We supply nursery electronics to a retail chain's own label, and the chain reopens our price every year.
It now wants a pan-and-tilt Wi-Fi baby monitor camera in the form of a standing astronaut robot, steered from a parent's phone.

1. We need 60,000 a year. It is a low-priced product, so cost decides between solutions that work equally well. Bought parts should be common types.
2. A second body colour must come from the same tools.
3. With the arms hanging and the visor in any position, it must fit 235 mm high, 135 mm wide and 105 mm deep, and weigh no more than 400 g.
4. The view turns at least 320° sideways and 40° up and down. Half a turn takes 8 s at most. It keeps its aim with the motors off.
5. Parents must see the child in a dark room at 5 m, hear the room and talk back.
6. The visor opens and closes by hand, and the arms pose at shoulder and elbow. Everything stays where it is put. An elbow at its end of travel bears 5 N at the fist.
7. The head bears a hand's push of 25 N at its centre from any side, and a twist of 1.2 N m with the view at its end of travel.
8. It stands on a shelf that slopes 10°.
9. It runs on 5 V from a micro-USB B lead and draws at most 2.5 W with the view still. It records on a microSD card that parents change without tools.
10. It works indoors from −10 to 50 °C.
11. We mould plastics and assemble by hand. We have no paint shop and no plastic welding, and the line keeps one screwdriver bit. Returned units must open for repair.

# The design

Sizes are in mm. Heights are from the table, and the figure's front is −y.

**Turning the view without turning the toy**

1. The whole head moves. A small camera turning behind a fixed face would need a window round 320° of the head. Turning the figure on its feet would drag the power lead and sweep the boots across the shelf.

2. The head is a 90 sphere because its contents queue up in depth. The lens starts 42.7 ahead of the centre and the main board lies 19 ahead. The tilt motor fills from 5 ahead to 22 behind, and the speaker lies 34 to 39 behind.

3. Two identical 5 V geared steppers (24BYJ48, 1:64) drive pan and tilt. A common hobby servo turns about 180°, too little for pan, and a DC gearmotor needs a position sensor. A stepper homes against its end stop. Each is rated at 30 mN m.
   - Pan has to overcome the greased, coned seat under head and neck, at most 0.2 kg × 9.81 × 0.15 × 17.5 mm / cos 30° ≈ 6 mN m.
   - Tilt carries about 120 g (estimate), whose centre of mass could lie 25 off the axis before the rating is used up. The speaker at the back offsets the camera.

**A neck that survives hands**

4. The torso carries the head, not the motor. A 25 N push at the head's centre, 74 above the motor's face, is 1.85 N m of bending, which a small gearbox's output shaft isn't built to carry. So the neck rotor has a groove, 34 across, that runs on a shelf formed by both torso halves. The motor only turns it.

5. Pan stops on two wedge-shaped teeth that leave 355°. At 1.2 N m the rotor's tooth sees 49 N. With that load at its tip, the stress peaks 0.9 further in, where the tooth is 1 thick and 8.5 high: 31 MPa. ABS yields at about 40, but nearer 30 at 50 °C, so both teeth must become thicker; pan has 35° to spare. The torso's tooth is loaded much the same. Tilt stops where the neck post meets the ends of the head's slot, 30° up and 15° down.

6. Since pan stays under a full turn, the cable makes one loose turn in a drum on the rotor. A slip ring would add cost and wear for a range nobody asked for. The cable is bought with both plugs fitted, so a window beside the post passes the plug and the cable is laid into the post from the side.

7. That leaves the post an open channel above 129. With a 1.3 wall about 18 wide when unrolled, it would see 3 × 1200 / (18 × 1.3²) ≈ 118 MPa in twist, and ABS would yield. Two ribs, 5 deep, with crossed braces between them therefore stand on its back. They start above the head's floor, so the 9-wide post still passes the 11.5 slot.

8. A frame in the head holds the tilt shaft on one side and an acetal bush on the other. The bush runs on an 8 journal on the neck. One mould slide forms both seats, which keeps them in line. Crush ribs grip the flats of both motor shafts, so the drives' only play in turning is that of their gearboxes.

**Seeing in the dark through a closed visor**

9. Twelve 850 nm lamps sit behind a face window of black polycarbonate that passes infrared. They run in six strings of two at 30 mA: 5 V × 0.18 A = 0.9 W. The closed visor would mirror their light into the lens, so a foam ring round the lens reaches forward until its lobes just brush the visor.

**Joints that stay put**

10. Silicone O-rings brake the visor, shoulders and elbows. Clicks would allow only fixed positions, and plastic squeezed on plastic slackens as it creeps. The visor shares the tilt axis, so its drag, 13 to 18 mN m by estimate, must stay below the 30 mN m of the tilt drive, or opening the visor would tilt the head. At 18, the head's centre of mass may lie only 12 / (0.12 × 9.81) ≈ 10 off the axis, which is still to be calculated.

11. Each shoulder is a flanged peg trapped between the torso halves. The elbow is a hidden link with two pins, each 3 across. At the fist, 5 N acts up to 44 from the pivot. Fully bent, the stop lies only 3.4 from the pivot and takes 65 N, which bends each pin at about 20 MPa. Glass-filled PA6 breaks at about 100 MPa even when moist, so it takes that repeatedly with a wide margin; ABS would have much less.

**Standing, power and card**

12. Each leg is a rigid shell of two halves, peg-mounted in the pelvis and screwed to the torso's back. The large boots spread the foot pads. Their front edge lies 29 ahead of the centre, and the mass centre is about 107 up (estimate), which gives roughly 15°. A glued pad could come off in a child's hand, so each pad has a stem that is pushed through a 5.2 hole in the sole and ends in a 7.4 head.

13. A small board in the torso's back carries the USB socket, with its mouth 0.3 under the skin. Above it, a strap to the wall loops through two holes, 3 across, and round the 3.4 of wall between them. The card slot is in the crown, straight above the main board, with a finger dish round it.

**Making 60,000 in two colours**

- Shells, frame, neck and limbs: injection-moulded ABS, coloured through, so a new colour needs no paint. The two-part shells open at their parting planes, and most holes form there without slides.
- Gloss ABS walls are mostly 1.6 to 2 thick. Deep ribs behind the torso's skin are 0.9, so that they leave no sink marks.
- Front head shell: three slides, for the crown and both temples.
- Window and visor: polished moulds, polycarbonate.
- Visor studs and tilt bush: acetal, for sliding and snapping.
- Foam ring: die-cut.
- Boards: FR4, reflowed.
- Screws: 43 of one diameter, 2.2, in two lengths with one cross recess.

**Order of assembly**

1. Fit holder and lens to the main board; focus and lock.
2. Fit window, microphone, lamp board and main board into the front head shell.
3. Lay the cable into the neck, close its cover and screw on the tilt motor.
4. Press the head frame on the shaft, fit the bush, screw the frame into the shell and plug the leads.
5. Fit the visor over its O-rings and snap in the studs.
6. Plug the speaker and close the head. Blades on the rear shell lock the studs.
7. Screw the pan motor under its plate and press the rotor on its shaft.
8. Build the arms and legs. Each ankle disc is glued in from inside before its leg is closed.
9. Loop the strap through the torso's back. Load the back with port board, legs, pan drive and arms. Close the front with four screws.

For service, four screws open the torso. Two screws and a firm pull open the head.

**Check against the brief**

1. Volume and cost: every plastic piece suits moulding at 60,000; not costed, which must precede release. There are 33 different mouldings, which is a lot of tooling. The motors and lens are common types, but the card socket ties the board to one maker's footprint until a second source is found.
2. Second colour: met, as all 22 white ABS pieces are coloured through.
3. Size: met, 212 × 119 × 93 of 235 × 135 × 105 at the worst visor positions. Mass: met by estimate, 345 of 400 g.
4. Range: met, 355° and 45° for 320° and 40°. Only 15° of the tilt is downward, which is little from a high shelf near a cot. We must ask the chain whether it is enough; if not, the head's slot must run further forward. Half a turn: 6 of 8 s at 30°/s, met. Holding aim on gearbox drag: to be tested.
5. Night view at 5 m and sound: to be tested.
6. Posing: to be tested. The upper arm's lip at the bent elbow's stop is little more than 1 thick and is the weak spot. Its stress under the 65 N must be worked out, and the lip thickened if ABS would yield.
7. Push and twist: to be tested, once the pan stop's teeth are thicker. Two more parts need a sum first: the 0.9 shelf, which the push loads with about 25 × 56 / 35 = 40 N on each side, and the tilt motor's shaft, which the twist loads sideways with about 1200 / 29 ≈ 41 N. I expect the neck to twist by some 9° at 1.2 N m. Turning the head by hand also back-drives the gears, and the camera must home again.
8. Slope: about 15° by estimate, 13° with both arms forward; to be tested. Without ballast, a push of about 0.6 N at the head tips the figure. The 55 g left for ballast would raise that only to 0.4 × 9.81 × 29 / 164 ≈ 0.7 N, so a short strap, supplied with its wall screw, ties the torso's back to the wall. Whether it keeps a tipped figure from falling off its shelf: to be tested. Label and manual tell parents to keep camera and lead at least 1 m from the cot, because the lead could strangle a baby. Strap, wall screw and label aren't in the parts list yet.
9. Supply and card: met, with a fingernail that pushes the card 1.1 below the dish's floor. But the raised visor covers the slot, and a released card blocks the visor, so the manual must say to close it first. Power: to be tested. The lamps leave 1.6 W for the electronics, and a moving motor adds up to 1 W for some seconds. Fully loaded, the main board's lower rails would take about 3.3 W, so a power budget is due, with dimmer lamps or a slower processor if it exceeds 2.5 W.
10. Temperature: to be tested at 50 °C with the lamps on, and at −10 °C, where grease and cable stiffen.
11. No paint, no welding, one bit: met. Opening for repair: met, though trims and some small parts such as speaker and microphone are glued. Glued trims are small parts, so the camera belongs out of a baby's reach. Since a child may still get hold of it, glue alone isn't enough. The sensor window and the ankle discs are therefore about 1 wider behind than in front and go in from behind, and the foot pads have headed stems. Whether they hold in a pull test as for toys: to be tested. Missed for the crosses and the foam ring, which are only glued. A cross lies over both halves of the forearm, so it goes on last, and the wall there leaves a snap prong little more than 2 to bend; a lock that suits it has to be worked out. So has a soft rubber ring held from behind the window, whose drag on the visor must be checked against the tilt drive. Both are needed before release, must hold in the same pull test and alter moulds; the model doesn't have them yet.

design.py (build123d, millimetres) builds the pieces and their assembly, and ends with product, the parts list, where each made piece names the folder of its shop programs. Its other words: bodies: what moves as one, the first standing still; joins: how the copies of a body hold; joints: a tree, each at 0 in the pose drawn; holds_by: the pair that keeps a setting, or hand, or load; stops: copies that meet at the end of a range; cables: drawn only; order: each copy with the way it comes from, and how far; show: about six seconds of the product at work; yearly: how many are made in a year; spec: the ratings, loads, sizes and flows of such a product; drives: what moves each axis; tools: tool points with their payload. Part 1 of 3:

FILE: design.py
"""Robot-shaped baby monitor camera: a pan-and-tilt Wi-Fi camera in a standing astronaut figure."""

import functools
import math
from bisect import bisect
from itertools import accumulate

from build123d import *


# ---------------------------------------------------------------- sizes

# Mouldings
WALL, ARM_WALL = 2, 1.6
DRAFT, SKIN_DRAFT, END_DRAFT, SHUT_DRAFT = 0.7, 2, 1, 3  # ribs and bosses; gloss sides; level ends; where the mould's halves meet
WEB, WEB_DRAFT = 0.9, 0.55  # deep ribs behind a gloss skin, thin enough to leave no sink mark
PLAY = 0.1  # on each side of a piece that is shut in
LINE_WIDTH, LINE_SCALE = 0.6, 0.988  # engraved panel lines, 0.3 deep

# Thread-forming screws 2.2 and their bosses
SCREW_D, SHORT_SCREW, LONG_SCREW = 2.2, 6.5, 9.5
PILOT_D, CLEAR_D, BOSS_D, WELL_D, WELL_BOSS_D = 1.7, 2.5, 4.4, 4.8, 7.4
PC_PILOT_D = 1.85  # polycarbonate cracks round the usual pilot
SPIGOT, SCREW_SEAT = 1.2, 2.8  # beyond the parting plane: the boss's end, and the face under the screw's head

HEAD_DOWN, VISOR_UP, ELBOW_BENT = 3, 68, 8
PAN_RANGE, TILT_DOWN, TILT_UP, ELBOW_RANGE = 355, 15, 30, 90
SHOULDER_BACK, SHOULDER_UP = 154.3, 135.8  # where the fist meets the head

# Head, about its own centre
HEAD_Z, HEAD_R = 164, 45
LIP_R, LIP_HEIGHT, LIP_PLAY = 43.8, 1.5, 0.25  # step joint of the shells
FACE_CORNER_Y, FACE_CORNER_R, FACE_ANGLE = -10.3, 9, 28.5  # the face, seen from the side, is a round-nosed wedge
RIM_HEIGHT, RIM_WIDTH = 0.9, 4.6
WINDOW_R, WINDOW_WALL, WINDOW_FLAT_Y = 44.8, 1.5, -42.4
FLOOR_R, FLOOR_WALL, FLOOR_OPENING = 43.2, 1.7, (46, 39)  # wall behind the window
WINDOW_SCREW_X, WINDOW_SEAT_Y, WINDOW_SEAT_WALL = 31, -23.5, 1.5
SENSOR_Z, SENSOR_D, SENSOR_BACK_Y = 17, 4.4, -38.8  # it widens toward the back, so that it cannot be pulled out
BEZEL_D, BEZEL_Y, BEZEL_MOUTH_D = 15.4, -44.4, 10
FOCUS_ROOM, LENS_ROOM = 0.6, 0.4  # in front of the lens and round it
SEAL_D, SEAL_THICK, SEAL_LOBES, LOBE_R, LOBE_WIDTH = 27, 1.5, 4, 14.7, 6
NOTCH_X, NOTCH_Z, NOTCH_D = 17.5, -20.6, 1.6
MIC_D, MIC_THICK, MIC_Y = 6, 2.7, -29
CROWN_WIDTH, CROWN_BACK_Y, CROWN_SINK = 35, -10, (0, -1.5, -0.95)
CARD_X, CARD_Y, CARD_SLOT = -3.5, -16.8, (11.6, 1.3)  # microSD card, 11 x 1
CARD_TOP = 38.7  # of the latched card, level with the dish; released, it stands 4 higher
DISH_Z, DISH_WIDTH, DISH_BACK_Y, DISH_FLARE, DISH_WALL = 39, 13.5, -14.6, 40, 1.2  # finger dish round the slot
RESET_X, RESET_Y, RESET_D = 12.5, -16, 1.6
SLOT_WIDTH = 11.5
HEAD_SCREWS = [(x, -28.5) for x in (-23.5, 23.5)]
GRILLE_D, GRILLE_HOLES, GRILLE_HOLE_D = 23, 64, 1.1
SPEAKER_D, SPEAKER_Y = 28, 39
LEAD_CLIP, LEAD_CLIP_SLOT = (-27, 28, 0), 1.9  # keeps the speaker's lead off the tilt motor
HOOK_X, HOOK_WIDTH, HOOK_RIB, HOOK_BARB, HOOK_RAMP = 11, 5, 2, 1.3, 30

# Visor, as closed
VISOR_R, VISOR_WALL, EAR_R = 48, 1.8, 7
VISOR_OUTLINE = [(3, 6.3), (-50, 32.5), (-50, -36), (-11.5, -7.5), (0, -6.9)]
EAR_STEP, EAR_SINK = [(-12.5, -8.8), (-7.2, -3), (-5.6, 1.5), (-7.5, 6.8), (-14, 13.2), (-24, 20.4)], 0.3  # the ears lie lower than the shield
STUD_HEAD_D, STUD_SEAT_X, STUD_D = 9, 47.3, 5
PAD_D, PAD_X, CATCH_X = 8, 45.9, 42.2  # temple pad under the ear, and the face that the stud's barbs catch
TONGUE_D, TONGUE_X = 12, 44.8  # the front shell reaches round each stud, and seats its O-ring
PRONG_WIDTH, PRONG_SPAN, PRONG_SLIT, PRONG_BARB, BLADE_X = 2.6, 3.4, 1.6, 0.55, 40.2
KEY_R, KEY_THICK, KEY_X, RING_CORD = (2.4, 3.85), 2, 44.4, 1.5  # two keys on each stud stand in the temple and stop the visor

# Camera and boards
BOARD_THICK, PORT_THICK = 1.2, 2
MAIN_Y, MAIN_OUTLINE = -19, [(18.5, -29), (25.5, -17), (25.5, 26), (15, 35)]
CARD_SOCKET, CARD_OFFSET, CARD_PROUD = (13.85, 15.95, 1.68), 0.45, 1.6  # push-push socket; the latched card lies off its middle and stands out of its mouth
CARD_TAB = [(-15, 35), (-10.4, 37.7), (4.8, 37.7), (8, 35)]  # carries the card socket up to the slot
MAIN_SCREWS = [(x, z) for z in (22, -13) for x in (-22, 22)]
HOLDER_SCREW_X, HOLDER_SIDE, HOLDER_BASE, HOLDER_HEIGHT = 10, 17, 6, 14.5  # M12 lens holder, screws 20 apart
LENS_D, LENS_HEAD_D, LENS_THREAD_D, LENS_Y, LENS_LENGTH, LENS_HEAD = 14, 12.6, 12, -42.7, 17, 4.5  # M12 x 0.5 board lens
LAMP_Y, LAMP_D, LAMP_HOLE_D, LAMP_SCREW_X = -31, 40, 15.5, 19
PORT_Y, PORT_Z, PORT_SIZE, PORT_RISE, PORT_SCREW_X = 21, 77, (29, 24), 2, 8
USB_OPENING, USB_HEIGHT = (8.8, 4), 6  # upright micro-USB B receptacle; its mouth lies 0.3 under the skin, and a plug allows 1.3

# 24BYJ48 geared stepper
CAN_D, CAN_LENGTH, CAN_OFFSET, EAR_SPAN, EAR_THICK = 24, 19, 7, 31, 0.8
WIRE_BOX, SHAFT_D, SHAFT_FLATS, SHAFT_LENGTH, FLATS_FROM = (14.6, 15), 5, 3, 9.5, 3.5
MOTOR_BOSS_D, MOTOR_BOSS_HEIGHT = 8.4, 1.5
CRUSH_D, CRUSH_SPAN, CRUSH = 0.8, 2.8, 0.05  # ribs in the shafts' sockets, and how far the flats crush each
PAN_MOTOR_Z, TILT_MOTOR_X = 90, 17

# Head frame and tilt bearing
FRAME_Y, FRAME_WALL, FRAME_R, FRAME_FOOT_Z, FRAME_BAR_Z = -9.4, 2.4, 39.5, -17, 30
FRAME_SCREWS = [(x, z) for z in (13, -13) for x in (-31, 31)]
CHEEK, DRIVE_CHEEK_X, BUSH_CHEEK_X = 3.4, 20.7, -16
JOURNAL_D, JOURNAL_LENGTH, BUSH_D, BUSH_FLANGE, BUSH_SCREW_Z, BUSH_SCREW_PAD = 8, 5, 11, 2, 9, 1.8
BUSH_SEAT_X = BUSH_CHEEK_X - CHEEK - 0.05
ANTENNA = (24, 5.5, 0.3)

# Neck
NECK_Z, DISC_D, NECK_HOLE_D = 118, 34, 35.4
POST_WIDTH, POST_DEPTH, POST_WALL, POST_TOP = 9, 15, 1.3, 143
POST_FOOT, POST_SCREWS, POST_SCREW_Y, HUB_WALL = 129, (133, 139.5), -2.5, 2.2  # the post has its full section up to its foot's top
POST_RIB_Y, POST_RIB_THICK, POST_RIB_HEIGHT, POST_RIB_Z = 4.5, 1.6, 5, (123.5, 128, 150, 157.5)
BRACE_Z, BRACE_PITCH, BRACE_BAYS = 125, 10, 3  # crossed braces between the post's ribs
CRADLE_PLAY, CRADLE_WALL, CRADLE_X = 0.5, 1.3, 15.5  # half ring round the tilt motor: play and wall at its mouth, and where that lies
DISC_RIB, DISC_RIB_X, DISC_RIB_Y, DISC_RIB_Z = 1.6, 3, 7.2, (110, 113)
SHAFT_HUB = (8.6, 5.4)
SKIRT_R, SKIRT_WALL, SKIRT_Z = 19.4, 1.8, (97, 103.5, 105.5)  # drum round the harness's loose turn
FLANGES = [(17, 110.6), (19.4, 110.2), (19.4, 109.3), (17, 107.9), (17, 107.1), (19.4, 106.8)]
SEAT_Z, SEAT_X, SEAT_GUSSETS = (107.5, 108.4), 21.8, (6, 15)  # greased seat of the rotor
STOP_R, STOP_LAP, STOP_TIP, STOP_ROOT, STOP_TOP = 22.8, 1.8, 0.5, 4, 105.5  # wedge-shaped teeth that meet flank to flank
HARNESS_D, HARNESS_HOLE_D, HARNESS_Y, HARNESS_GRIP = 2.7, 3.2, 4.5, 2.6
PLUG_WINDOW_X, PLUG_WINDOW_Y = (4.6, 8.6), 6.3  # passes the harness's 8-way PicoBlade plug, 11.8 x 3.2
PLATE_R, PLATE_THICK, PLATE_Z, PLATE_HOLE_D, PLATE_GRIP = 20.5, 2, 96.5, 9.8, (14.4, 56)  # the grip's radius and angle
PLATE_SCREW, PLATE_EAR = (22.5, 10, 90), 3.2

# Torso: (z, half width, depth in front, depth behind, fullness, dip of the belt line)
PELVIS = [(50, 7.5, 11, 12, 2.6, 0), (53, 11.5, 17, 18, 2.5, 1), (57.5, 19, 22, 23, 2.5, 2.8), (61.6, 25.5, 24.6, 25.5, 2.6, 4.4)]
BELT = [PELVIS[-1], (62.7, 27.1, 25.7, 26.6, 2.6, 4.7), (65.3, 27.8, 26.3, 27.2, 2.6, 5.3), (67.8, 26.9, 25.8, 26.6, 2.6, 5.8), (68.8, 25, 24.3, 25.2, 2.6, 5.8)]
CHEST = [BELT[-1], (71.5, 26, 25.7, 26.5, 2.6, 4.8), (78, 27, 26.5, 27.2, 2.6, 2.2), (86, 29.2, 26.7, 27.6, 2.6, 0), (93, 31.5, 26.9, 27.8, 2.6, 0),
         (102, 32.8, 26.9, 27.6, 2.6, 0), (109, 32.3, 25.4, 26.2, 2.6, 0), (114, 30, 22.6, 23.2, 2.6, 0), (116.9, 25.5, 19.6, 20, 2.5, 0), (118.2, 16, 15, 15, 2.1, 0)]
TORSO_LEVELS = [52, 54.5, 57.5, 61.5, 65.3, 69, 73, 78, 86, 93, 102, 109, 113, 115.2, 116.1]
PEC_RISE, PEC_X, PEC_LOW, BACK_FULLNESS = 4.2, 11, 86, 0.4
CHEST_LINE = [(12, 119), (12, 115.5), (5.2, 108.7), (5.2, 88.5), (9.5, 83.5), (9.5, 64.8)]
BACK_LINE = [(12, 119), (12, 116), (5.5, 111), (5.5, 92), (10.5, 86), (10.5, 67), (12.5, 65.3)]
DASH_X, DASH_Z, DASH_PITCH, DASH_SIZE = 16.3, 80.3, 4.7, (7.5, 1.3)
BUCKLE_Z, BUCKLE_D, BUCKLE_Y = 62, 9, 28
STRAP_X, STRAP_Z, STRAP_HOLE_D = 3.2, 93.5, 3  # two holes in the back; the wall between them carries the strap
SCOOP_AT, SCOOP_WAY, SCOOP_R = (20.9, 38.6), (-0.07, 0.14), 16  # shallow hollow in the front of the pelvis over each thigh: its axis at the seam, and how that leans
TORSO_SCREWS = [(s * x, z) for x, z in ((25.5, 111), (20, 78)) for s in (-1, 1)]

# Shoulder
SHOULDER_Z, BALL_X, BALL_R = 102, 39, 5.8
COG_R, COG_TOOTH_R, COG_NOTCH, COG_TOP, COG_TAB, COG_RISE = 12, 14.7, 7, 12.5, (9, 16), 0.7
RING_D, RING_X = (21, 16), (34, 35)
PEG_D, PEG_X, PEG_FLANGE_D, PEG_END_X = 9, (31.7, 34.1), 13, 28.9
SQUEEZE, RING_LEAD_IN = 0.8, (0.5, 1.5)  # the O-rings that brake shoulders and elbows keep so much of their cord; the ramps that squeeze them

# Left arm: (z, inner side, outer side, half depth, fullness, rise toward the body in %)
UPPER_ARM = [(80.3, 39.5, 49.8, 5.2, 2.6, 0), (81.5, 37.7, 51.3, 6.5, 2.6, 0), (84.5, 36.6, 52.1, 7.9, 2.5, 0), (89, 36.3, 52.4, 8.5, 2.4, 0),
             (94, 36.7, 51.3, 8.1, 2.3, 0), (99, 38, 49.2, 6.6, 2.2, 0), (102.5, 40, 46.5, 4.2, 2, 0), (104.2, 41.6, 43.8, 1.5, 2, 0)]
UPPER_ARM_LEVELS = [81.9, 84.5, 89, 94, 98, 101]
FOREARM = [(49.8, 40, 53.8, 7.2, 3, 20), (51.5, 38.8, 55.3, 8.9, 3, 18), (56, 38.2, 56.6, 10.3, 3, 12), (63, 37.9, 57.2, 11, 3, 4), (70, 37.8, 56.9, 10.8, 3, -4),
           (73.5, 36.9, 56.4, 10.3, 2.8, -10), (76.2, 38, 55.9, 9, 2.7, -14), (77.6, 39.4, 54.9, 7.2, 2.6, -16)]
FOREARM_LEVELS, FOREARM_X, FOREARM_WALL = [51.8, 53.5, 56, 63, 70, 73.5, 75.6], 47, 2
CUFF = [(75, 39.8, 51, 6.3, 3, 0), (79.8, 39.8, 51, 6.1, 3, 0)]
ARM_X, ARM_DISC_Z, ARM_DISC_D, UPPER_SCREW_Z, FOREARM_SCREW_Z = 44.5, 88.5, 7, 92, 65.5
PANEL, PANEL_DEPTH, PANEL_RIBS = [(34, 52.5), (49.5, 52.5), (50.8, 55), (50.8, 68), (48, 70.8), (34, 72)], 0.7, (57.3, 61.6)
ELBOW_Y, ELBOW_Z, ELBOW_PIN_D, ELBOW_CORD, SADDLE = -3.5, 84.5, 3, 1, 1.5  # concealed pivot
LINK_THICK, LINK_HUB, LINK_HUB_R, LINK_TOP, LINK_FILLET = 5.6, 4.4, 2.4, 87.3, 0.7
CHEEK_GAP = LINK_HUB / 2 + SQUEEZE * ELBOW_CORD  # an O-ring lies in a recess on each side of the link's hub
LINK_STEM, LINK_BASE, LINK_HEEL, LINK_WAIST, LINK_NOTCH = (1.1, 5.1), (-4.1, 5.1), 1.3, (71.7, 73.5), 1.5
FIST = [(52.6, 48.5), (52, 44), (48.6, 41.2), (42, 40.9), (38, 44.3), (37.4, 51.55)]
FIST_Y, FINGERS, FINGER_PAD_D = (-8.3, 7.3), 4, 2.2
THUMB, THUMB_Y = [(45, 56), (48, 49.3), (37.5, 45.6), (35, 50)], (-11, -7.9)
CROSS_Z, CROSS_THICK, CROSS_HUB_D, CROSS_HUB_X = 58.8, 1.3, 7.6, 59.6
CROSS_ARM = [(1.2, 68.4), (2.1, 62.6), (3.6, 61.6), (7.9, 61), (7.9, 56.6), (3.6, 56), (2.1, 55), (1.8, 49.2)]
TANG, TANG_PIN_D, FIST_PIN, CROSS_PEG_D = 1.6, 2.4, (45.5, 55.6), 3  # the fist's tang is pinned in the forearm

# Left leg: (z, toe side, heel side, reach inward, reach outward, fullness, fall toward the heel in %)
LEG_X = 21.5
WELT = [(0.5, -39.3, 43.5, 18.8, 21.2, 3.2, 0), (1.4, -40, 44.2, 19.5, 21.9, 3.2, 0), (10.7, -39.6, 43.8, 19.5, 21.7, 3.2, -4)]
INSTEP = [WELT[-1], (15, -35, 41.5, 18.7, 20.2, 3.2, -1), (18.8, -28, 38, 16.6, 17.5, 3.4, 3), (20.5, -20.8, 34.5, 14, 14.8, 4.5, 6)]
SHIN = [(23.2, -19.6, 33.5, 13.8, 14.2, 4.5, 6), (25, -21, 35.3, 15.2, 15.6, 4.5, 6), (39.8, -17.3, 23, 13, 12.6, 4.5, -2), (44.8, -12, 14.5, 7.5, 7.5, 4, 0)]
KNEE = [(45.1, -9.5, 12, 4, 4, 4, 0), (46.2, -9.5, 12, 4, 4, 4, 0)]
THIGH = [(46.5, -12, 15.5, 8.5, 8, 3.5, 0), (48.5, -12.4, 16, 10.3, 8.2, 3.5, 0), (58.8, -8.5, 12, 6, 5.5, 3.5, 0)]
BOOT_LEVELS, THIGH_LEVELS = [10, 12.5, 15, 17.3, 19.3, 23.8, 25.8, 39, 43], [48.3, 49.5, 54.6]
THIGH_SLOPE = ((11.5, 51.3), 29)  # a point on the top of the thigh, and its angle
KNUCKLE_Y, KNUCKLE_Z = -10.4, 45.3
KNUCKLE = [(0, 4.9), (1.4, 4.8), (1.5, 4), (3.6, 3.9), (4.2, 2.8)]  # (distance from the seam, diameter)
KNEE_RIBS, KNEE_RIB, KNEE_RIB_Z = (-3.5, 2.5), 1.6, (42.2, 49)
ANKLE_AT, ANKLE_WAY, ANKLE_D, ANKLE_RING_D, ANKLE_THICK = (39.3, 12.2, 21.7), (1, 0.1, 0.19), 15, 18.4, 2.2  # the disc is widest at its back, behind the ring's lip
LEG_SCREWS = [(9, 37.5), (-8, 10), (24, 11)]
HIP_X, HIP_DEPTH, HIP_NECK, HIP_SHELF, HIP_TOP = 14, 14, 9, (62.6, 63.5), 66  # peg in the pelvis
HIP_SCREW, HIP_LUG_Y, HIP_LUG_WIDTH = (9.5, 59), (4.5, 6.9), 6  # a forked lug on the peg is screwed to the torso's back
SOLE_EDGE = [(0.5, 3), (1.5, 3), (2.3, 1.85), (3.1, 2.85)]  # (z, distance from the outside)
FEET, FOOT_D, FOOT_THICK = [(30, -25), (25, 30)], 10, 1
FOOT_STEM_D, FOOT_HEAD_D = 5, 7.4  # the stem is pushed through the sole

X, Y, Z = Vector(1, 0, 0), Vector(0, 1, 0), Vector(0, 0, 1)


def tan(angle):
    return math.tan(math.radians(angle))


def polar(r, angle):
    return r * math.cos(math.radians(angle)), r * math.sin(math.radians(angle))


def ease(t):
    return (t := min(max(t, 0), 1)) ** 2 * (3 - 2 * t)


# ---------------------------------------------------------------- plain features


def block(x, y, z, along="z", draft=0.0):
    """A box between limits. It has these sizes at the first limit of the axis `along`, and widens from there by the draft."""
    k, spans = "xyz".index(along), [x, y, z]
    (u0, u1), (v0, v1) = sorted(spans[(k + 1) % 3]), sorted(spans[(k + 2) % 3])
    ends = []
    for w, g in zip(spans[k], (0, abs(spans[k][1] - spans[k][0]) * tan(draft))):
        corners = [(w, u0 - g, v0 - g), (w, u1 + g, v0 - g), (w, u1 + g, v1 + g), (w, u0 - g, v1 + g)]
        ends.append([tuple(c[(i - k) % 3] for i in range(3)) for c in corners])
    a, b = ends
    return Solid(Shell([Face(Wire.make_polygon(p)) for p in (a, b, *([a[i - 1], a[i], b[i], b[i - 1]] for i in range(4)))])).fix()


def rod(at, way, *stations):
    """A round feature along `way`, revolved through stations of (distance, diameter)."""
    outline = [(0, 0, stations[0][0]), *((d / 2, 0, s) for s, d in stations), (0, 0, stations[-1][0])]
    return Solid.revolve(Face(Wire.make_polygon(outline)), 360, Axis.Z).transform_shape(Plane(at, z_dir=way).reverse_transform)


def half_rod(z, side, *stations):
    """Half of a round feature along x at height z, on one side of the parting plane y = 0."""
    outline = [(stations[0][0], 0, z), *((x, 0, z + d / 2) for x, d in stations), (stations[-1][0], 0, z)]
    return Solid.revolve(Face(Wire.make_polygon(outline)), 180, Axis((0, 0, z), (-side, 0, 0)))


def prism(outline, along, limits):
    """An outline in (y, z), (x, z) or (x, y), extruded along x, y or z between two limits."""
    k = "xyz".index(along)
    return Solid.extrude(Face(Wire.make_polygon([(*p[:k], limits[0], *p[k:]) for p in outline])), (X, Y, Z)[k] * (limits[1] - limits[0]))


def boss(at, way, length, d=BOSS_D, start=0.0):
    """A drafted boss with its end at `at` and its root along `way`."""
    return rod(at, way, (start, d + 2 * start * tan(DRAFT)), (length, d + 2 * length * tan(DRAFT)))


def pilot(at, way, depth, d=PILOT_D):
    """The cored hole of a thread-forming screw, with its lead-in."""
    return rod(at, way, (-0.5, SCREW_D), (0, SCREW_D), (0.4, d + 0.06), (depth, d + 0.06 - 2 * depth * tan(0.55)))


def screw_well(at, way, length):
    """Seen from the parting plane: the socket for the facing boss, the screw's hole, and the well for its head."""
    return rod(at, way, (-0.5, BOSS_D + 0.6), (0, BOSS_D + 0.6), (0.3, BOSS_D + 2 * PLAY), (SPIGOT, BOSS_D + PLAY), (SPIGOT, CLEAR_D),
               (SCREW_SEAT, CLEAR_D), (SCREW_SEAT, WELL_D), (length, WELL_D + 2 * (length - SCREW_SEAT) * tan(DRAFT)))


def spigot(at, way):
    """The end of a boss, which crosses the parting plane into its socket."""
    return rod(at, way, (-0.5, BOSS_D - PLAY), (SPIGOT - 0.3, BOSS_D - PLAY), (SPIGOT, BOSS_D - 0.6))


def fork(at, way, length):
    """A screw's hole along y that is open toward `way`, so that the mould needs no slide for it."""
    slot = block((-CLEAR_D / 2, CLEAR_D / 2), (-length, length), (0, 8), "z", DRAFT)
    return slot.transform_shape(Plane(at, x_dir=Y.cross(way), z_dir=way).reverse_transform) + rod(at, Y, (-length, CLEAR_D), (length, CLEAR_D))


def stripe(line, width):
    """The outline of a line of the given width."""
    ways = [(Vector(*b) - Vector(*a)).normalized().cross(Z) for a, b in zip(line, line[1:])]
    mitres = [(a + b) * (width / 2 / (1 + a.dot(b))) for a, b in zip([ways[0], *ways], [*ways, ways[-1]])]
    return [(p[0] + s * m.X, p[1] + s * m.Y) for s in (1, -1) for p, m in list(zip(line, mitres))[::s]]


def dome(r, side, skirt=0.0):
    """A half sphere on one side of y = 0, with a drafted skirt beyond that plane."""
    rim = [(0, 0, -r), (0, -side * skirt, -r - skirt * tan(END_DRAFT)), (0, -side * skirt, 0)] if skirt else [(0, 0, -r)]
    corners = [*rim, (0, side * r, 0)] if skirt else [*rim, (0, 0, 0), (0, side * r, 0)]
    arc = Edge.make_three_point_arc(corners[-1], (0, side * r * math.sqrt(0.5), -r * math.sqrt(0.5)), corners[0])
    return Solid.revolve(Face(Wire([arc, *(Edge.make_line(a, b) for a, b in zip(corners, corners[1:]))])), 360, Axis.Y)


def both_sides(*features):
    return [*features, *(f.mirror(Plane.YZ) for f in features)]


def other_hand(part):
    with BuildPart() as other:
        add(part.mirror(Plane.YZ))
    return other.part


# ---------------------------------------------------------------- sculpted skins
# A row is (z, from, to, depth, fullness, slope): a section that stands on the parting plane between
# "from" and "to", and reaches "depth" out of it. Each zone of rows is lofted as one smooth face.


def graded(rows, step):
    """Rows at even steps, on curves that pass through the given ones and never overshoot them."""
    if len(rows) < 3:
        return list(rows)
    steps = [math.hypot(b[0] - a[0], max(abs(v - u) for u, v in zip(a[1:4], b[1:4]))) for a, b in zip(rows, rows[1:])]
    rates = [[(v - u) / h for u, v in zip(a, b)] for a, b, h in zip(rows, rows[1:], steps)]
    slopes = [rates[0], *([2 * p * q / (p + q) if p * q > 0 else 0 for p, q in zip(a, b)] for a, b in zip(rates, rates[1:])), rates[-1]]
    out, count = [], max(round(sum(steps) / step), 5)
    for i in range(1, count):
        s, k = i * sum(steps) / count, 0
        while s > steps[k]:
            s, k = s - steps[k], k + 1
        t, h = s / steps[k], steps[k]
        out.append(tuple((1 + 2 * t) * (1 - t) ** 2 * a + t * (1 - t) ** 2 * h * p + t * t * (3 - 2 * t) * b + t * t * (t - 1) * h * q
                         for a, b, p, q in zip(rows[k], rows[k + 1], slopes[k], slopes[k + 1])))
    return [rows[0], *out, rows[-1]]


def arch(row, place, count, roof=0.0, past=0.0):
    """The outline of one row. It leans in from the parting plane by the draft; roof slopes an end row."""
    z, u0, u1, depth, n, slope = row
    half, lean = (u1 - u0) / 2, tan(SKIN_DRAFT) * depth
    fine = []
    for k in range(241):
        c, s = math.cos(k * math.pi / 240), math.sin(k * math.pi / 240) ** (2 / n) if 0 < k < 240 else 0
        fine.append(Vector((u0 + u1) / 2 - (half - lean * s) * math.copysign(abs(c) ** (2 / n), c), (depth + past) * s - past))
    run = [0, *accumulate((b - a).length for a, b in zip(fine, fine[1:]))]
    spots = [(bisect(run, s := run[-1] * k / count) - 1, s) for k in range(1, count)]
    flat = [fine[0], *(fine[i] + (fine[i + 1] - fine[i]) * ((s - run[i]) / (run[i + 1] - run[i])) for i, s in spots), fine[-1]]
    pull = (place(u0, 1, z, 0) - place(u0, 0, z, 0)).normalized()

    def spot(p):
        point = place(p.X, p.Y, z, slope)
        return point + Z * (roof * (point - place(p.X, 0, z, slope)).dot(pull))

    ways = [(spot(p + Vector(turn * lean, depth).normalized() * 0.01) - spot(p)) * (turn * 100 * run[-1] / count) for p, turn in ((flat[0], 1), (flat[-1], -1))]
    return Edge.make_spline([spot(p) for p in flat], ways, parameters=list(range(count + 1)), scale=False)


def half_body(zones, place, count=12, step=2.5, past=0.0):
    """The solid on one side of the parting plane, lofted zone by zone; past carries it beyond that plane."""
    zones = [graded(z, step) for z in zones]
    roofs = {zones[0][0]: tan(END_DRAFT), zones[-1][-1]: -tan(END_DRAFT)}
    lines = [[arch(r, place, count, roofs.get(r, 0), past) for r in z] for z in zones]
    faces = [Shell.make_loft([Wire([e]) for e in z], ruled=len(z) == 2).face() for z in lines]
    ends = [lines[0][0], lines[-1][-1]]
    chords = [Edge.make_line(e @ 0, e @ 1) for e in ends]
    pull = (place(0, 1, 0, 0) - place(0, 0, 0, 0)).normalized()
    rim = [e for f in faces for e in f.edges() if abs((e @ 0.5 - ends[0] @ 0).dot(pull)) < 1e-3]
    return Solid(Shell([*faces, *(Face(Wire([e, c])) for e, c in zip(ends, chords)), Face(Wire.combine([*rim, *chords], 1e-3)[0])])).fix()


def inset(zones, wall, levels):
    """Rows at the given levels that lie a wall's thickness inside the skin (outside it, for a negative wall)."""
    rows = [r for z in zones for r in graded(z, 1.0)]

    def at(z):
        k = min(max(bisect([r[0] for r in rows], z) - 1, 0), len(rows) - 2)
        t = min(max((z - rows[k][0]) / (rows[k + 1][0] - rows[k][0] or 1), 0), 1)
        return [a + (b - a) * t for a, b in zip(rows[k], rows[k + 1])]

    low, high = (min, max) if wall > 0 else (max, min)
    out = []
    for z in levels:
        near = [(at(z + wall * math.sin(a)), wall * math.cos(a)) for a in (k * math.pi / 24 for k in range(-11, 12))]
        out.append((z, high(r[1] + w for r, w in near), low(r[2] - w for r, w in near), low(r[3] - w for r, w in near), *at(z)[4:]))
    return out


def stepped(rows):
    """Each pair of rows as a straight zone."""
    return [list(pair) for pair in zip(rows, rows[1:])]


def nearer(levels, by):
    """The levels of a room whose floor and ceiling are thinner by so much."""
    return [levels[0] - by, *levels[1:-1], levels[-1] + by]


# ---------------------------------------------------------------- head


def face_wedge(grow=0.0):
    """All that lies within the outline of the face."""
    r, centre = FACE_CORNER_R + grow, FACE_CORNER_Y - FACE_CORNER_R
    y, z = polar(r, 90 - FACE_ANGLE)
    run, rise = polar(2 * HEAD_R, FACE_ANGLE)
    with BuildPart() as wedge:
        with BuildSketch(Plane.YZ):
            with BuildLine():
                ThreePointArc((centre + y, z), (centre + r, 0), (centre + y, -z))
                Polyline((centre + y, z), (centre + y - run, z + rise), (centre + y - run, -z - rise), (centre + y, -z))
            make_face()
        extrude(amount=2 * HEAD_R, both=True)
    return wedge.part


def face_line(grow, rise):
    """A closed line round the face, `grow` outside its edge and `rise` above the head; it sinks toward the temples."""
    points = []
    for k in range(60):
        c, s = polar(1, 6 * k - 90 - 12 * math.sin(math.radians(12 * k - 180)))
        r, low, high = HEAD_R + rise * (1 - 0.55 * c ** 8 * (rise > 0)), 0, 90
        for _ in range(30):
            ahead, out = polar(r, (low + high) / 2)
            y, z = -ahead - FACE_CORNER_Y + FACE_CORNER_R, abs(out * s)
            gap = math.hypot(y, z) if y > z * tan(FACE_ANGLE) else Vector(y, z).dot(Vector(*polar(1, 90 - FACE_ANGLE)))
            low, high = ((low + high) / 2, high) if gap < FACE_CORNER_R + grow else (low, (low + high) / 2)
        points.append((out * c, -ahead, out * s))
    return Wire([Edge.make_spline(points, periodic=True, parameters=list(range(61)))])


def face_rim():
    """The raised rim round the face."""
    crest = [face_line(-0.8, RIM_HEIGHT - 0.4), face_line(0.7, RIM_HEIGHT), face_line(2.4, RIM_HEIGHT * 0.7), face_line(RIM_WIDTH, -0.1)]
    under = [crest[-1], face_line(RIM_WIDTH, -0.6), face_line(-0.8, -0.6), crest[0]]
    return Solid(Shell([*Shell.make_loft(crest).faces(), *Shell.make_loft(under, ruled=True).faces()])).fix()


def neck_slot(side):
    """The slot for the neck post. Its round ends are the tilt stops."""
    swing = side * (TILT_UP if side > 0 else TILT_DOWN)
    end_y, r = side * (POST_DEPTH - SLOT_WIDTH) / 2, SLOT_WIDTH / 2
    with BuildPart() as slot:
        with BuildSketch(Plane.XY.offset(-HEAD_R + 8)):
            with Locations((0, end_y - side * 20)):
                SlotOverall(40 + SLOT_WIDTH, SLOT_WIDTH, rotation=90)
        extrude(amount=-14)
    return slot.part.rotate(Axis.X, swing) + block((-r, r), (-side * 3, side * 8), (-HEAD_R - 3, -HEAD_R + 5))


def card_dish(wall=0.0):
    """The finger dish round the card slot, which runs out toward the face; or that with the wall under it."""
    with BuildPart() as dish:
        with BuildSketch(Plane.XY.offset(DISH_Z - wall)) as floor:
            with Locations((CARD_X, DISH_BACK_Y + wall)):
                Trapezoid(DISH_WIDTH + 1 + 2 * wall, 10, 90 - SHUT_DRAFT, align=(Align.CENTER, Align.MAX))
            fillet(floor.vertices(), 2)
        extrude(amount=6, taper=-DISH_FLARE)
    return dish.part


def card_slot():
    """The slot for the memory card with its lead-in, and the pin hole over the reset switch."""
    with BuildPart() as slot:
        for z, wider in ((DISH_Z - 2.5, 0), (DISH_Z - 0.3, 0), (DISH_Z + 0.2, 1)):
            with BuildSketch(Plane.XY.offset(z)):
                with Locations((CARD_X, CARD_Y)):
                    Rectangle(CARD_SLOT[0] + wider, CARD_SLOT[1] + wider)
        loft(ruled=True)
    return [slot.part, rod((RESET_X, RESET_Y, 0), Z, (35, RESET_D), (70, RESET_D + 0.7))]


def card_pocket():
    """Room under the dish for the main board's tab. The socket's mouth is so near the slot that a card cannot pass it."""
    with BuildPart() as pocket:
        with BuildSketch(Plane.XZ.offset(-MAIN_Y + 0.15)):
            Polygon(*CARD_TAB, align=None)
            offset(amount=0.15, kind=Kind.INTERSECTION)
        extrude(amount=-9, taper=-DRAFT)
    return pocket.part


def stud_hole():
    """The hole for a stud's prongs, and the slot for its keys."""
    y, z, key_y, key_z = PRONG_WIDTH / 2 + PLAY, PRONG_SPAN / 2 + PLAY, KEY_THICK / 2 + PLAY, KEY_R[1] + 0.3
    return block((CATCH_X - 2, PAD_X + 2), (-y, y), (-z, z)) + block((KEY_X - 0.3, PAD_X + 2), (-key_y, key_y), (-key_z, key_z))


def temple():
    """All that lies outside the flat on which a stud's barbs catch."""
    return block((CATCH_X + 10 * tan(DRAFT), HEAD_R + 5), (10, -12), (-12, 12), "y", DRAFT)


def tongue_notch():
    return rod((0, 0, 0), X, (CATCH_X - 0.1, TONGUE_D + 3 * PLAY), (HEAD_R + 1, TONGUE_D + 3 * PLAY))


def behind(r, x, z):
    """How far a sphere of radius r lies from the parting plane at x, z."""
    return math.sqrt(r * r - x * x - z * z)


def head_bosses():
    """(x, end y, z) of the bosses for the main board, the frame and the rear shell."""
    return [*((x, MAIN_Y, z) for x, z in MAIN_SCREWS), *((x, FRAME_Y, z) for x, z in FRAME_SCREWS), *((x, 0, z) for x, z in HEAD_SCREWS)]


def make_head_front():
    inner, floor_inner = HEAD_R - WALL, FLOOR_R - FLOOR_WALL
    with BuildPart() as room:
        add(dome(inner, -1, 2))
        add(face_wedge(FLOOR_WALL) - dome(floor_inner, -1), mode=Mode.SUBTRACT)
        add([boss(at, -Y, 30, start=-3 * (at[1] == 0)) for at in head_bosses()], mode=Mode.SUBTRACT)
        add(both_sides(boss((WINDOW_SCREW_X, WINDOW_SEAT_Y + WINDOW_SEAT_WALL, 0), -Y, 15, WELL_BOSS_D)), mode=Mode.SUBTRACT)
        add([boss((NOTCH_X, MIC_Y + MIC_THICK, NOTCH_Z), -Y, 14, MIC_D + 2.4), card_dish(DISH_WALL), *both_sides(temple())], mode=Mode.SUBTRACT)
    with BuildPart() as shell:
        add(dome(HEAD_R, -1))
        add(face_rim())
        add(face_wedge() - dome(FLOOR_R, -1), mode=Mode.SUBTRACT)
        crown = block((-CROWN_WIDTH / 2, CROWN_WIDTH / 2), (CROWN_BACK_Y, -28), (30, 50), "y", END_DRAFT)
        add(crown - dome(HEAD_R, -1).translate(CROWN_SINK), mode=Mode.SUBTRACT)
        add(room.part, mode=Mode.SUBTRACT)
        rebate = rod((0, 0, 0), -Y, (-1, 2 * (LIP_R + LIP_PLAY) + 0.1), (LIP_HEIGHT + 2 * PLAY, 2 * (LIP_R + LIP_PLAY))) - rod((0, 0, 0), -Y, (-2, 2 * inner - 2), (4, 2 * inner - 2))
        add(rebate - block((-60, 60), (-5, 5), (-TONGUE_D / 2, TONGUE_D / 2)), mode=Mode.SUBTRACT)
        add(both_sides(rod((0, 0, 0), X, (TONGUE_X, TONGUE_D), (PAD_X, TONGUE_D))), mode=Mode.SUBTRACT)
        tongue = rod((0, 0, 0), X, (CATCH_X - 1, TONGUE_D), (TONGUE_X, TONGUE_D), (TONGUE_X, PAD_D), (PAD_X - 0.3, PAD_D), (PAD_X, PAD_D - 0.6))
        add(both_sides(tongue & temple()))
        add([spigot((x, 0, z), Y) for x, z in HEAD_SCREWS])
        with BuildSketch(Plane.XZ.offset(28)):  # opening for the lens and lamps
            SlotOverall(*FLOOR_OPENING)
        extrude(amount=20, mode=Mode.SUBTRACT)
        holes = [pilot((x, y or SPIGOT, z), -Y, min(behind(floor_inner, x, z) + y - 0.3, 16)) for x, y, z in head_bosses()]
        holes += both_sides(rod((WINDOW_SCREW_X, WINDOW_SEAT_Y, 0), -Y, (-3, CLEAR_D), (0, CLEAR_D), (0, WELL_D), (12, WELL_D + 0.4)), stud_hole())
        holes += [rod((x, MIC_Y, NOTCH_Z), -Y, (0, NOTCH_D), (12, NOTCH_D)) for x in (-NOTCH_X, NOTCH_X)]
        holes += [rod((NOTCH_X, MIC_Y, NOTCH_Z), Y, (-2, MIC_D - 1.6), (0, MIC_D - 1.5), (0, MIC_D + 2 * PLAY), (4, MIC_D + 3 * PLAY))]
        add([*holes, card_pocket(), card_dish(), *card_slot(), neck_slot(-1)], mode=Mode.SUBTRACT)
    return shell.part


def hook_notch():
    """The notch in both hooks that catches on the frame's bar. Its front face leans, so that a firm pull opens the head once its screws are out."""
    floor, back = FRAME_BAR_Z - PLAY, FRAME_Y + FRAME_WALL + 2
    outline = [(FRAME_Y, floor), (back, floor), (back + 2, 70), (FRAME_Y - 8, 70), (FRAME_Y - 3 * tan(HOOK_RAMP), floor + 3)]
    return prism(outline, "x", (-30, 30)) & block((-HOOK_X - HOOK_WIDTH, HOOK_X + HOOK_WIDTH), (-30, 10), (floor - 1, 71), "z", SHUT_DRAFT)


def grille():
    """Speaker holes in a sunflower pattern."""
    return [polar(GRILLE_D / 2 * math.sqrt((k + 0.6) / GRILLE_HOLES), k * 180 * (3 - math.sqrt(5))) for k in range(GRILLE_HOLES)]


def make_head_back():
    inner, tip, top = HEAD_R - WALL, FRAME_Y - 4, FRAME_BAR_Z + HOOK_BARB
    with BuildPart() as room:
        add(dome(inner, 1, 2))
        add([boss((x, 0, z), Y, 30, WELL_BOSS_D, -3) for x, z in HEAD_SCREWS], mode=Mode.SUBTRACT)
        ring = boss((0, SPEAKER_Y - 3, 0), Y, 10, SPEAKER_D + 2.8)  # seat of the speaker
        add(ring - rod((0, SPEAKER_Y, 0), Y, (-4, SPEAKER_D + 0.45), (0, SPEAKER_D + 0.25), (0, SPEAKER_D - 2), (8, SPEAKER_D - 2.3)), mode=Mode.SUBTRACT)
        x, y, z = LEAD_CLIP
        clip = block((x - 3, x + 3), (y - 2.5, 40), (z - 0.5, z + 0.5), "y", DRAFT)
        add(clip - block((x - LEAD_CLIP_SLOT / 2, x + LEAD_CLIP_SLOT / 2), (y + 1.2, y - 3), (z - 2, z + 2), "y", END_DRAFT), mode=Mode.SUBTRACT)
    with BuildPart() as blade:  # slides between a stud's prongs as the head is shut, and locks them
        x, y, z = (BLADE_X, CATCH_X - 2 * PLAY), -PRONG_WIDTH / 2, (PLAY - PRONG_SLIT / 2, PRONG_SLIT / 2 - PLAY)
        add([block(x, (y, 20), z, "y", WEB_DRAFT), block(x, (y, y - 0.8), z, "y", -18)])
        add(block((BLADE_X, HEAD_R), (y, 20), z, "y", WEB_DRAFT) & block((0, 50), (TONGUE_D / 2 + 0.3, 30), (-5, 5)))
        add(dome(inner + 0.8, 1, 20), mode=Mode.INTERSECT)
    with BuildPart() as hook:
        add(block((HOOK_X - HOOK_WIDTH / 2, HOOK_X + HOOK_WIDTH / 2), (tip, 40), (FRAME_BAR_Z - 1.4, FRAME_BAR_Z - 0.5), "y", 0.55))
        add(block((HOOK_X - HOOK_RIB / 2, HOOK_X + HOOK_RIB / 2), (tip, 40), (FRAME_BAR_Z - 1, top), "y", 0.55))
        add(dome(inner + 0.8, 1, 20), mode=Mode.INTERSECT)
        add([hook_notch(), prism([(tip - 0.2, FRAME_BAR_Z - 0.4), (tip + 3.4, top + 0.4), (tip - 0.2, top + 0.4)], "x", (0, 20))], mode=Mode.SUBTRACT)
    with BuildPart() as shell:
        add(dome(HEAD_R, 1))
        add(room.part, mode=Mode.SUBTRACT)
        with BuildSketch(Plane.YZ):
            Polygon((1, inner + 0.02), (-LIP_HEIGHT, inner + 0.05), (-LIP_HEIGHT, LIP_R - 0.15), (1, LIP_R + 0.1), align=None)
        lip = revolve(axis=Axis.Y, mode=Mode.PRIVATE)
        add(lip - both_sides(block((inner - 3, HEAD_R), (0, -3), (-TONGUE_D / 2 - 0.3, TONGUE_D / 2 + 0.3))))
        add(both_sides(blade.part, hook.part))
        holes = [screw_well((x, 0, z), Y, 35) for x, z in HEAD_SCREWS]
        holes += [rod((x, SPEAKER_Y + 1, z), Y, (0, GRILLE_HOLE_D), (6, GRILLE_HOLE_D + 0.15)) for x, z in grille()]
        add([*holes, *both_sides(tongue_notch()), neck_slot(1)], mode=Mode.SUBTRACT)
    return shell.part


def window_dome(depth):
    """All that lies more than `depth` behind the outside of the window, which is flat round the lens."""
    return dome(WINDOW_R - depth, -1) - block((-30, 30), (WINDOW_FLAT_Y + depth, -50), (-30, 30))


def sensor_plug(play=0.0):
    y = behind(WINDOW_R, 0, SENSOR_Z)
    return rod((0, -y, SENSOR_Z), -Y, (-4, SENSOR_D + 1.4 + play), (3, SENSOR_D - 1.05 + play))


def make_face_window():
    seats = [(s * x, y, 0) for x, y in ((WINDOW_SCREW_X, WINDOW_SEAT_Y), (LAMP_SCREW_X, LAMP_Y)) for s in (-1, 1)]
    with BuildPart() as window:
        add(window_dome(0))
        add(window_dome(WINDOW_WALL) - [boss(at, -Y, 15) for at in seats], mode=Mode.SUBTRACT)
        add(face_wedge(-PLAY), mode=Mode.INTERSECT)
        add([pilot(at, -Y, behind(WINDOW_R - WINDOW_WALL, at[0], 0) + at[1] - 0.5, PC_PILOT_D) for at in seats], mode=Mode.SUBTRACT)
        add([rod((0, WINDOW_FLAT_Y, 0), Y, (-1, BEZEL_D + 2 * PLAY), (3, BEZEL_D + 2 * PLAY)), sensor_plug(PLAY)], mode=Mode.SUBTRACT)
    return window.part


def make_sensor_window():
    with BuildPart() as plug:
        add(sensor_plug())
        add(dome(WINDOW_R + 0.1, -1), mode=Mode.INTERSECT)
        split(bisect_by=Plane.XZ.offset(-SENSOR_BACK_Y))
    return plug.part


def make_lens_bezel():
    r, bore, seat, lip = BEZEL_D / 2, LENS_HEAD_D / 2 + LENS_ROOM, WINDOW_FLAT_Y + WINDOW_WALL, LENS_Y - FOCUS_ROOM
    with BuildPart() as bezel:
        with BuildSketch():
            Polygon((BEZEL_MOUTH_D / 2, lip), (BEZEL_MOUTH_D / 2, lip - 0.5), (BEZEL_MOUTH_D / 2 + 1, BEZEL_Y), (r - 0.45, BEZEL_Y), (r - 0.05, BEZEL_Y + 0.4),
                    (r, seat), (r + 1.3, seat), (r + 1.3, seat + 1.2), (bore + 0.8, seat + 1.2), (bore + 0.05, seat), (bore, lip), align=None)
        revolve(axis=Axis.Y)
    return bezel.part


def make_light_seal():
    """Lobed foam ring that keeps the lamps' light, mirrored in the closed visor, out of the lens. The visor brushes only the tips of its lobes."""
    with BuildPart() as seal:
        with BuildSketch():
            Circle(SEAL_D / 2)
            with PolarLocations(LOBE_R, SEAL_LOBES):
                Trapezoid(LOBE_WIDTH + 3, 2.6, 60, rotation=-90, align=(Align.CENTER, Align.MAX))
            Circle(BEZEL_D / 2 + PLAY, mode=Mode.SUBTRACT)
        extrude(amount=SEAL_THICK)
    return seal.part


def visor_outline():
    with BuildPart() as outline:
        with BuildSketch(Plane.YZ):
            Circle(EAR_R)
            Polygon(*VISOR_OUTLINE, align=None)
        extrude(amount=VISOR_R + 25, both=True)
    return outline.part


def ear_zone():
    """All that lies behind the step between the shield and an ear."""
    (low_y, _), (high_y, _) = EAR_STEP[0], EAR_STEP[-1]
    with BuildPart() as zone:
        with BuildSketch(Plane.YZ.offset(VISOR_R)):
            with BuildLine():
                Spline(*EAR_STEP)
                Polyline(EAR_STEP[-1], (high_y, 30), (2 * EAR_R, 30), (2 * EAR_R, -15), (low_y, -15), EAR_STEP[0])
            make_face()
        extrude(amount=24, dir=(1, -tan(SKIN_DRAFT), 0), both=True)
    return zone.part


def key_sector(r, angles, limits):
    """A sector about the visor's axis; angles rise from straight ahead."""
    a, b = angles
    corners = [(limits[0], -y, z) for y, z in (polar(r, a), polar(r, (a + b) / 2), polar(r, b))]
    outline = Wire([Edge.make_three_point_arc(*corners), *(Edge.make_line(p, (limits[0], 0, 0)) for p in corners[::2])])
    return Solid.extrude(Face(outline), X * (limits[1] - limits[0]))


def visor_eye():
    """The counterbored hole in an ear, with the notches in which the stud's keys run."""
    hole = rod((0, 0, 0), X, (HEAD_R, STUD_D + 0.25), (STUD_SEAT_X, STUD_D + 0.25), (STUD_SEAT_X, STUD_HEAD_D + 0.3), (VISOR_R + 25, STUD_HEAD_D + 0.9))
    limits, reach = (HEAD_R, STUD_SEAT_X + 0.5), KEY_R[1] + 0.3
    keys = block(limits, (-KEY_THICK / 2, KEY_THICK / 2), (-reach - 1, reach + 1))
    swept = keys.fuse(keys.rotate(Axis.X, VISOR_UP), *(key_sector(reach + 0.5, (a - VISOR_UP, a), limits) for a in (90, 270)))
    return hole + (swept & rod((0, 0, 0), X, (limits[0] - 1, 2 * reach), (limits[1] + 1, 2 * reach)))


def visor_lead_in():
    """A bevel inside the lower edge, on which the visor rides onto the foam ring."""
    (y0, z0), (y1, z1), inner = *VISOR_OUTLINE[2:4], VISOR_R - VISOR_WALL
    up = Vector(0, z0 - z1, y1 - y0).normalized()
    edge = up.dot(Vector(0, y0, z0))
    return rod((0, 0, 0), up, (edge - 1, 2 * inner + 2.2), (edge + 4, 2 * inner - 1.2)) & block((-LOBE_R, LOBE_R), (-60, 0), (-60, 0), "y", SHUT_DRAFT)


def make_visor():
    with BuildPart() as visor:
        add(dome(VISOR_R, -1, EAR_R + 1))
        add(dome(VISOR_R - VISOR_WALL, -1, EAR_R + 2), mode=Mode.SUBTRACT)
        add(visor_outline(), mode=Mode.INTERSECT)
        add(both_sides(ear_zone() - dome(VISOR_R - EAR_SINK, -1, EAR_R + 1)), mode=Mode.SUBTRACT)
        add([*both_sides(visor_eye()), visor_lead_in()], mode=Mode.SUBTRACT)
    return visor.part

def make_visor_stud():
    root, half, barb = PAD_X + 0.1, PRONG_SPAN / 2, CATCH_X - 0.05
    with BuildPart() as stud:
        add(rod((0, 0, 0), X, (root, STUD_D - 0.3), (root + 0.2, STUD_D), (STUD_SEAT_X, STUD_D), (STUD_SEAT_X + 0.05, STUD_HEAD_D), (VISOR_R + 0.1, STUD_HEAD_D),
                (VISOR_R + 0.35, STUD_HEAD_D - 2), (VISOR_R + 0.45, 2)))
        add([block((KEY_X, STUD_SEAT_X + 0.3), (-KEY_THICK / 2, KEY_THICK / 2), (s * KEY_R[0], s * KEY_R[1])) for s in (-1, 1)])
        add(block((root + 0.2, STUD_SEAT_X + 0.3), (-KEY_THICK / 2, KEY_THICK / 2), (-KEY_R[1], KEY_R[1])))
        with BuildSketch(Plane.XZ):
            Polygon((root + 0.1, PRONG_SLIT / 2), (root + 0.1, half), (barb, half), (barb, half + PRONG_BARB), (barb - 0.3, half + PRONG_BARB),
                    (barb - 1.6, half - 0.3), (barb - 1.6, PRONG_SLIT / 2), align=None)
            mirror(about=Plane.XZ)
        extrude(amount=PRONG_WIDTH / 2, both=True)
    return stud.part


# ---------------------------------------------------------------- head frame and neck


def shaft_socket(at, way, across, depth):
    """The seat for the stepper's flatted shaft (5, with 3 across flats). The flats face `across`, and press on two crush ribs each."""
    mouth = Plane(at, x_dir=across, z_dir=way)
    ribs = [mouth.from_local_coords((s * (SHAFT_FLATS / 2 - CRUSH + CRUSH_D / 2), k * CRUSH_SPAN / 2)) for s in (-1, 1) for k in (-1, 1)]
    with BuildPart() as socket:
        with BuildSketch(mouth):
            Circle(SHAFT_D / 2 + 0.08)
            Rectangle(SHAFT_FLATS + 0.1, 2 * SHAFT_D, mode=Mode.INTERSECT)
        extrude(amount=depth)
        add([rod(rib, way, (0.4, CRUSH_D / 2), (1, CRUSH_D), (depth + 1, CRUSH_D)) for rib in ribs], mode=Mode.SUBTRACT)
        add(rod(at, way, (-0.5, SHAFT_D + 0.1), (0, SHAFT_D + 0.1), (0.6, SHAFT_FLATS - 0.2)))
    return socket.part


def frame_bores():
    """In line: the bore for the bush and the socket for the tilt shaft. Above them, the hole for the bush's screw."""
    outside = BUSH_CHEEK_X - CHEEK
    bore = rod((0, 0, 0), X, (-70, BUSH_D + 1.5), (outside, BUSH_D + 0.7), (outside + 0.3, BUSH_D + 0.22), (BUSH_CHEEK_X + 0.2, BUSH_D + 0.15), (DRIVE_CHEEK_X - 0.4, SHAFT_D + 1))
    return [bore + shaft_socket((DRIVE_CHEEK_X - 0.1, 0, 0), X, Z, CHEEK + 1), rod((0, 0, BUSH_SCREW_Z), X, (-70, PILOT_D + 1), (outside - 0.2, PILOT_D + 0.08), (BUSH_CHEEK_X + BUSH_SCREW_PAD + 1, PILOT_D - 0.03))]


def make_head_frame():
    """Carries the head on the tilt shaft and the journal."""
    back = FRAME_Y + FRAME_WALL
    with BuildPart() as frame:
        with BuildSketch(Plane.XZ.offset(-back)):
            Circle(FRAME_R)
            with Locations((0, FRAME_FOOT_Z)):
                Rectangle(2 * FRAME_R, FRAME_R, align=(Align.CENTER, Align.MAX), mode=Mode.SUBTRACT)
            Polygon((BUSH_CHEEK_X + 0.5, -20), (DRIVE_CHEEK_X - 0.5, -20), (DRIVE_CHEEK_X - 0.5, FRAME_BAR_Z - 5), (DRIVE_CHEEK_X - 5.5, FRAME_BAR_Z),
                    (BUSH_CHEEK_X + 0.5, FRAME_BAR_Z), align=None, mode=Mode.SUBTRACT)
            with Locations(*FRAME_SCREWS):
                Circle(CLEAR_D / 2, mode=Mode.SUBTRACT)
        extrude(amount=FRAME_WALL)
        for x, out, outline in ((DRIVE_CHEEK_X, 1, [(back - 1, -10), (3, -6), (6, -3), (6, 3), (3, 6), (back - 1, 10)]),
                                (BUSH_CHEEK_X, -1, [(back - 1, -11), (4, -8.5), (8.5, -4), (8.5, 4), (2.5, 12.5), (back - 1, 15)])):
            add(prism(outline, "x", (x - out, x + out * (CHEEK + 1))) & block((x, x + out * CHEEK), (0, 20), (-20, 20), "y", -DRAFT)
                + (prism(outline, "x", (x - out, x + out * (CHEEK + 1))) & block((x, x + out * CHEEK), (0, back - 1), (-20, 20), "y", DRAFT)))
        add(block((BUSH_CHEEK_X - 1, BUSH_CHEEK_X + BUSH_SCREW_PAD), (BOSS_D / 2, FRAME_Y), (BUSH_SCREW_Z - BOSS_D / 2, BUSH_SCREW_Z + BOSS_D / 2), "y", DRAFT))
        add(frame_bores(), mode=Mode.SUBTRACT)
    return frame.part


def make_tilt_bush():
    """Greased plain bearing for the neck's journal; its end also sets the head sideways."""
    seat, end = BUSH_SEAT_X, -POST_WIDTH / 2 - 0.2
    with BuildPart() as bush:
        with BuildSketch(Plane.YZ.offset(seat)):
            Circle(BUSH_D / 2 + 1.3)
            with Locations((0, BUSH_SCREW_Z / 2)):
                SlotCenterToCenter(BUSH_SCREW_Z, 6, rotation=90)
            with Locations((0, BUSH_SCREW_Z)):
                Circle(CLEAR_D / 2, mode=Mode.SUBTRACT)
        extrude(amount=-BUSH_FLANGE)
        add(rod((0, 0, 0), X, (seat, BUSH_D), (BUSH_CHEEK_X, BUSH_D - 0.07), (end - 0.3, BUSH_D - 0.3), (end, BUSH_D - 0.7)))
        add(rod((0, 0, 0), X, (seat - BUSH_FLANGE - 1, JOURNAL_D + 0.6), (end - 0.3, JOURNAL_D + 2 * PLAY), (end + 0.1, JOURNAL_D + 0.7)), mode=Mode.SUBTRACT)
    return bush.part


def post(side, z, wall=0.0):
    """Half of the neck post, or of the room in it."""
    with BuildPart() as half:
        with BuildSketch(Plane.XY.offset(z[0])):
            SlotOverall(POST_DEPTH - 2 * wall, POST_WIDTH - 2 * wall, rotation=90)
            with Locations((-side * bool(wall), 0)):
                Rectangle(POST_WIDTH, 2 * POST_DEPTH, align=(Align.MAX if side > 0 else Align.MIN, Align.CENTER), mode=Mode.SUBTRACT)
        extrude(amount=z[1] - z[0])
    return half.part


def foot_cores():
    """The three hollows in the post's foot, of which the rear one takes the harness; the window for its plug, and the slot that joins the two."""
    bores = [rod((0, y, 0), Z, (PAN_MOTOR_Z, HARNESS_HOLE_D + 0.7), (top, HARNESS_HOLE_D - 0.05)) for y, top in ((HARNESS_Y, POST_FOOT + 0.3), (-HARNESS_Y, POST_FOOT - 1.5))]
    down = (NECK_Z, DISC_RIB_Z[1] - 1)
    window = block(PLUG_WINDOW_X, (-PLUG_WINDOW_Y, PLUG_WINDOW_Y), down, "z", WEB_DRAFT)
    slot = block((0, PLUG_WINDOW_X[0] + 1), (HARNESS_Y - HARNESS_HOLE_D / 2, HARNESS_Y + HARNESS_HOLE_D / 2), down, "z", WEB_DRAFT)
    return [*bores, window, slot, block((-2, 2), (CRUSH - SHAFT_FLATS / 2, SHAFT_FLATS / 2 - CRUSH), (PAN_MOTOR_Z + SHAFT_LENGTH, POST_FOOT - 3.5), "z", -0.5)]


def stop_flank(r):
    """Half the thickness of a stop's tooth at radius r, where it meets the other tooth's tip."""
    return r * math.radians(180 - PAN_RANGE / 2) - STOP_TIP / 2


def post_ribs():
    """Two ribs up the post and the crossed braces between them. They bear the twist when a hand turns the head against the pan stop."""
    root, crest, half = POST_WALL - PLAY - POST_WIDTH / 2, -POST_WIDTH / 2 - POST_RIB_HEIGHT, POST_RIB_THICK / 2
    reach, slant = math.hypot(POST_RIB_Y, BRACE_PITCH / 2), math.degrees(math.atan2(POST_RIB_Y, BRACE_PITCH / 2))
    brace = block((crest, root), (-half, half), (-reach, reach), "x", DRAFT)
    with BuildPart() as ribs:
        add([block((crest, root), (s * POST_RIB_Y - half, s * POST_RIB_Y + half), (NECK_Z, HEAD_Z), "x", DRAFT) for s in (-1, 1)])
        add([brace.rotate(Axis.X, s * slant).translate(Z * (BRACE_Z + (k + 0.5) * BRACE_PITCH)) for k in range(BRACE_BAYS) for s in (-1, 1)])
        add(prism(list(zip((root, crest, crest, root), POST_RIB_Z)), "y", (-POST_DEPTH, POST_DEPTH)), mode=Mode.INTERSECT)
    return ribs.part


def motor_cradle():
    """A half ring round the front of the tilt motor, which ties the two bosses to each other and to the hub."""
    bore, root = CAN_D / 2 + CRADLE_PLAY, HUB_WALL / 2 - POST_WIDTH / 2
    lean = (CRADLE_X - root) * tan(DRAFT)
    with BuildPart() as cradle:
        with BuildSketch(Plane((0, CAN_OFFSET, HEAD_Z), x_dir=X, z_dir=-Y)):
            Polygon((CRADLE_X, bore), (CRADLE_X, bore + CRADLE_WALL), (root, bore + CRADLE_WALL + lean), (root, bore - lean), align=None)
        revolve(axis=Axis((0, CAN_OFFSET, HEAD_Z), X), revolution_arc=180)
    return cradle.part
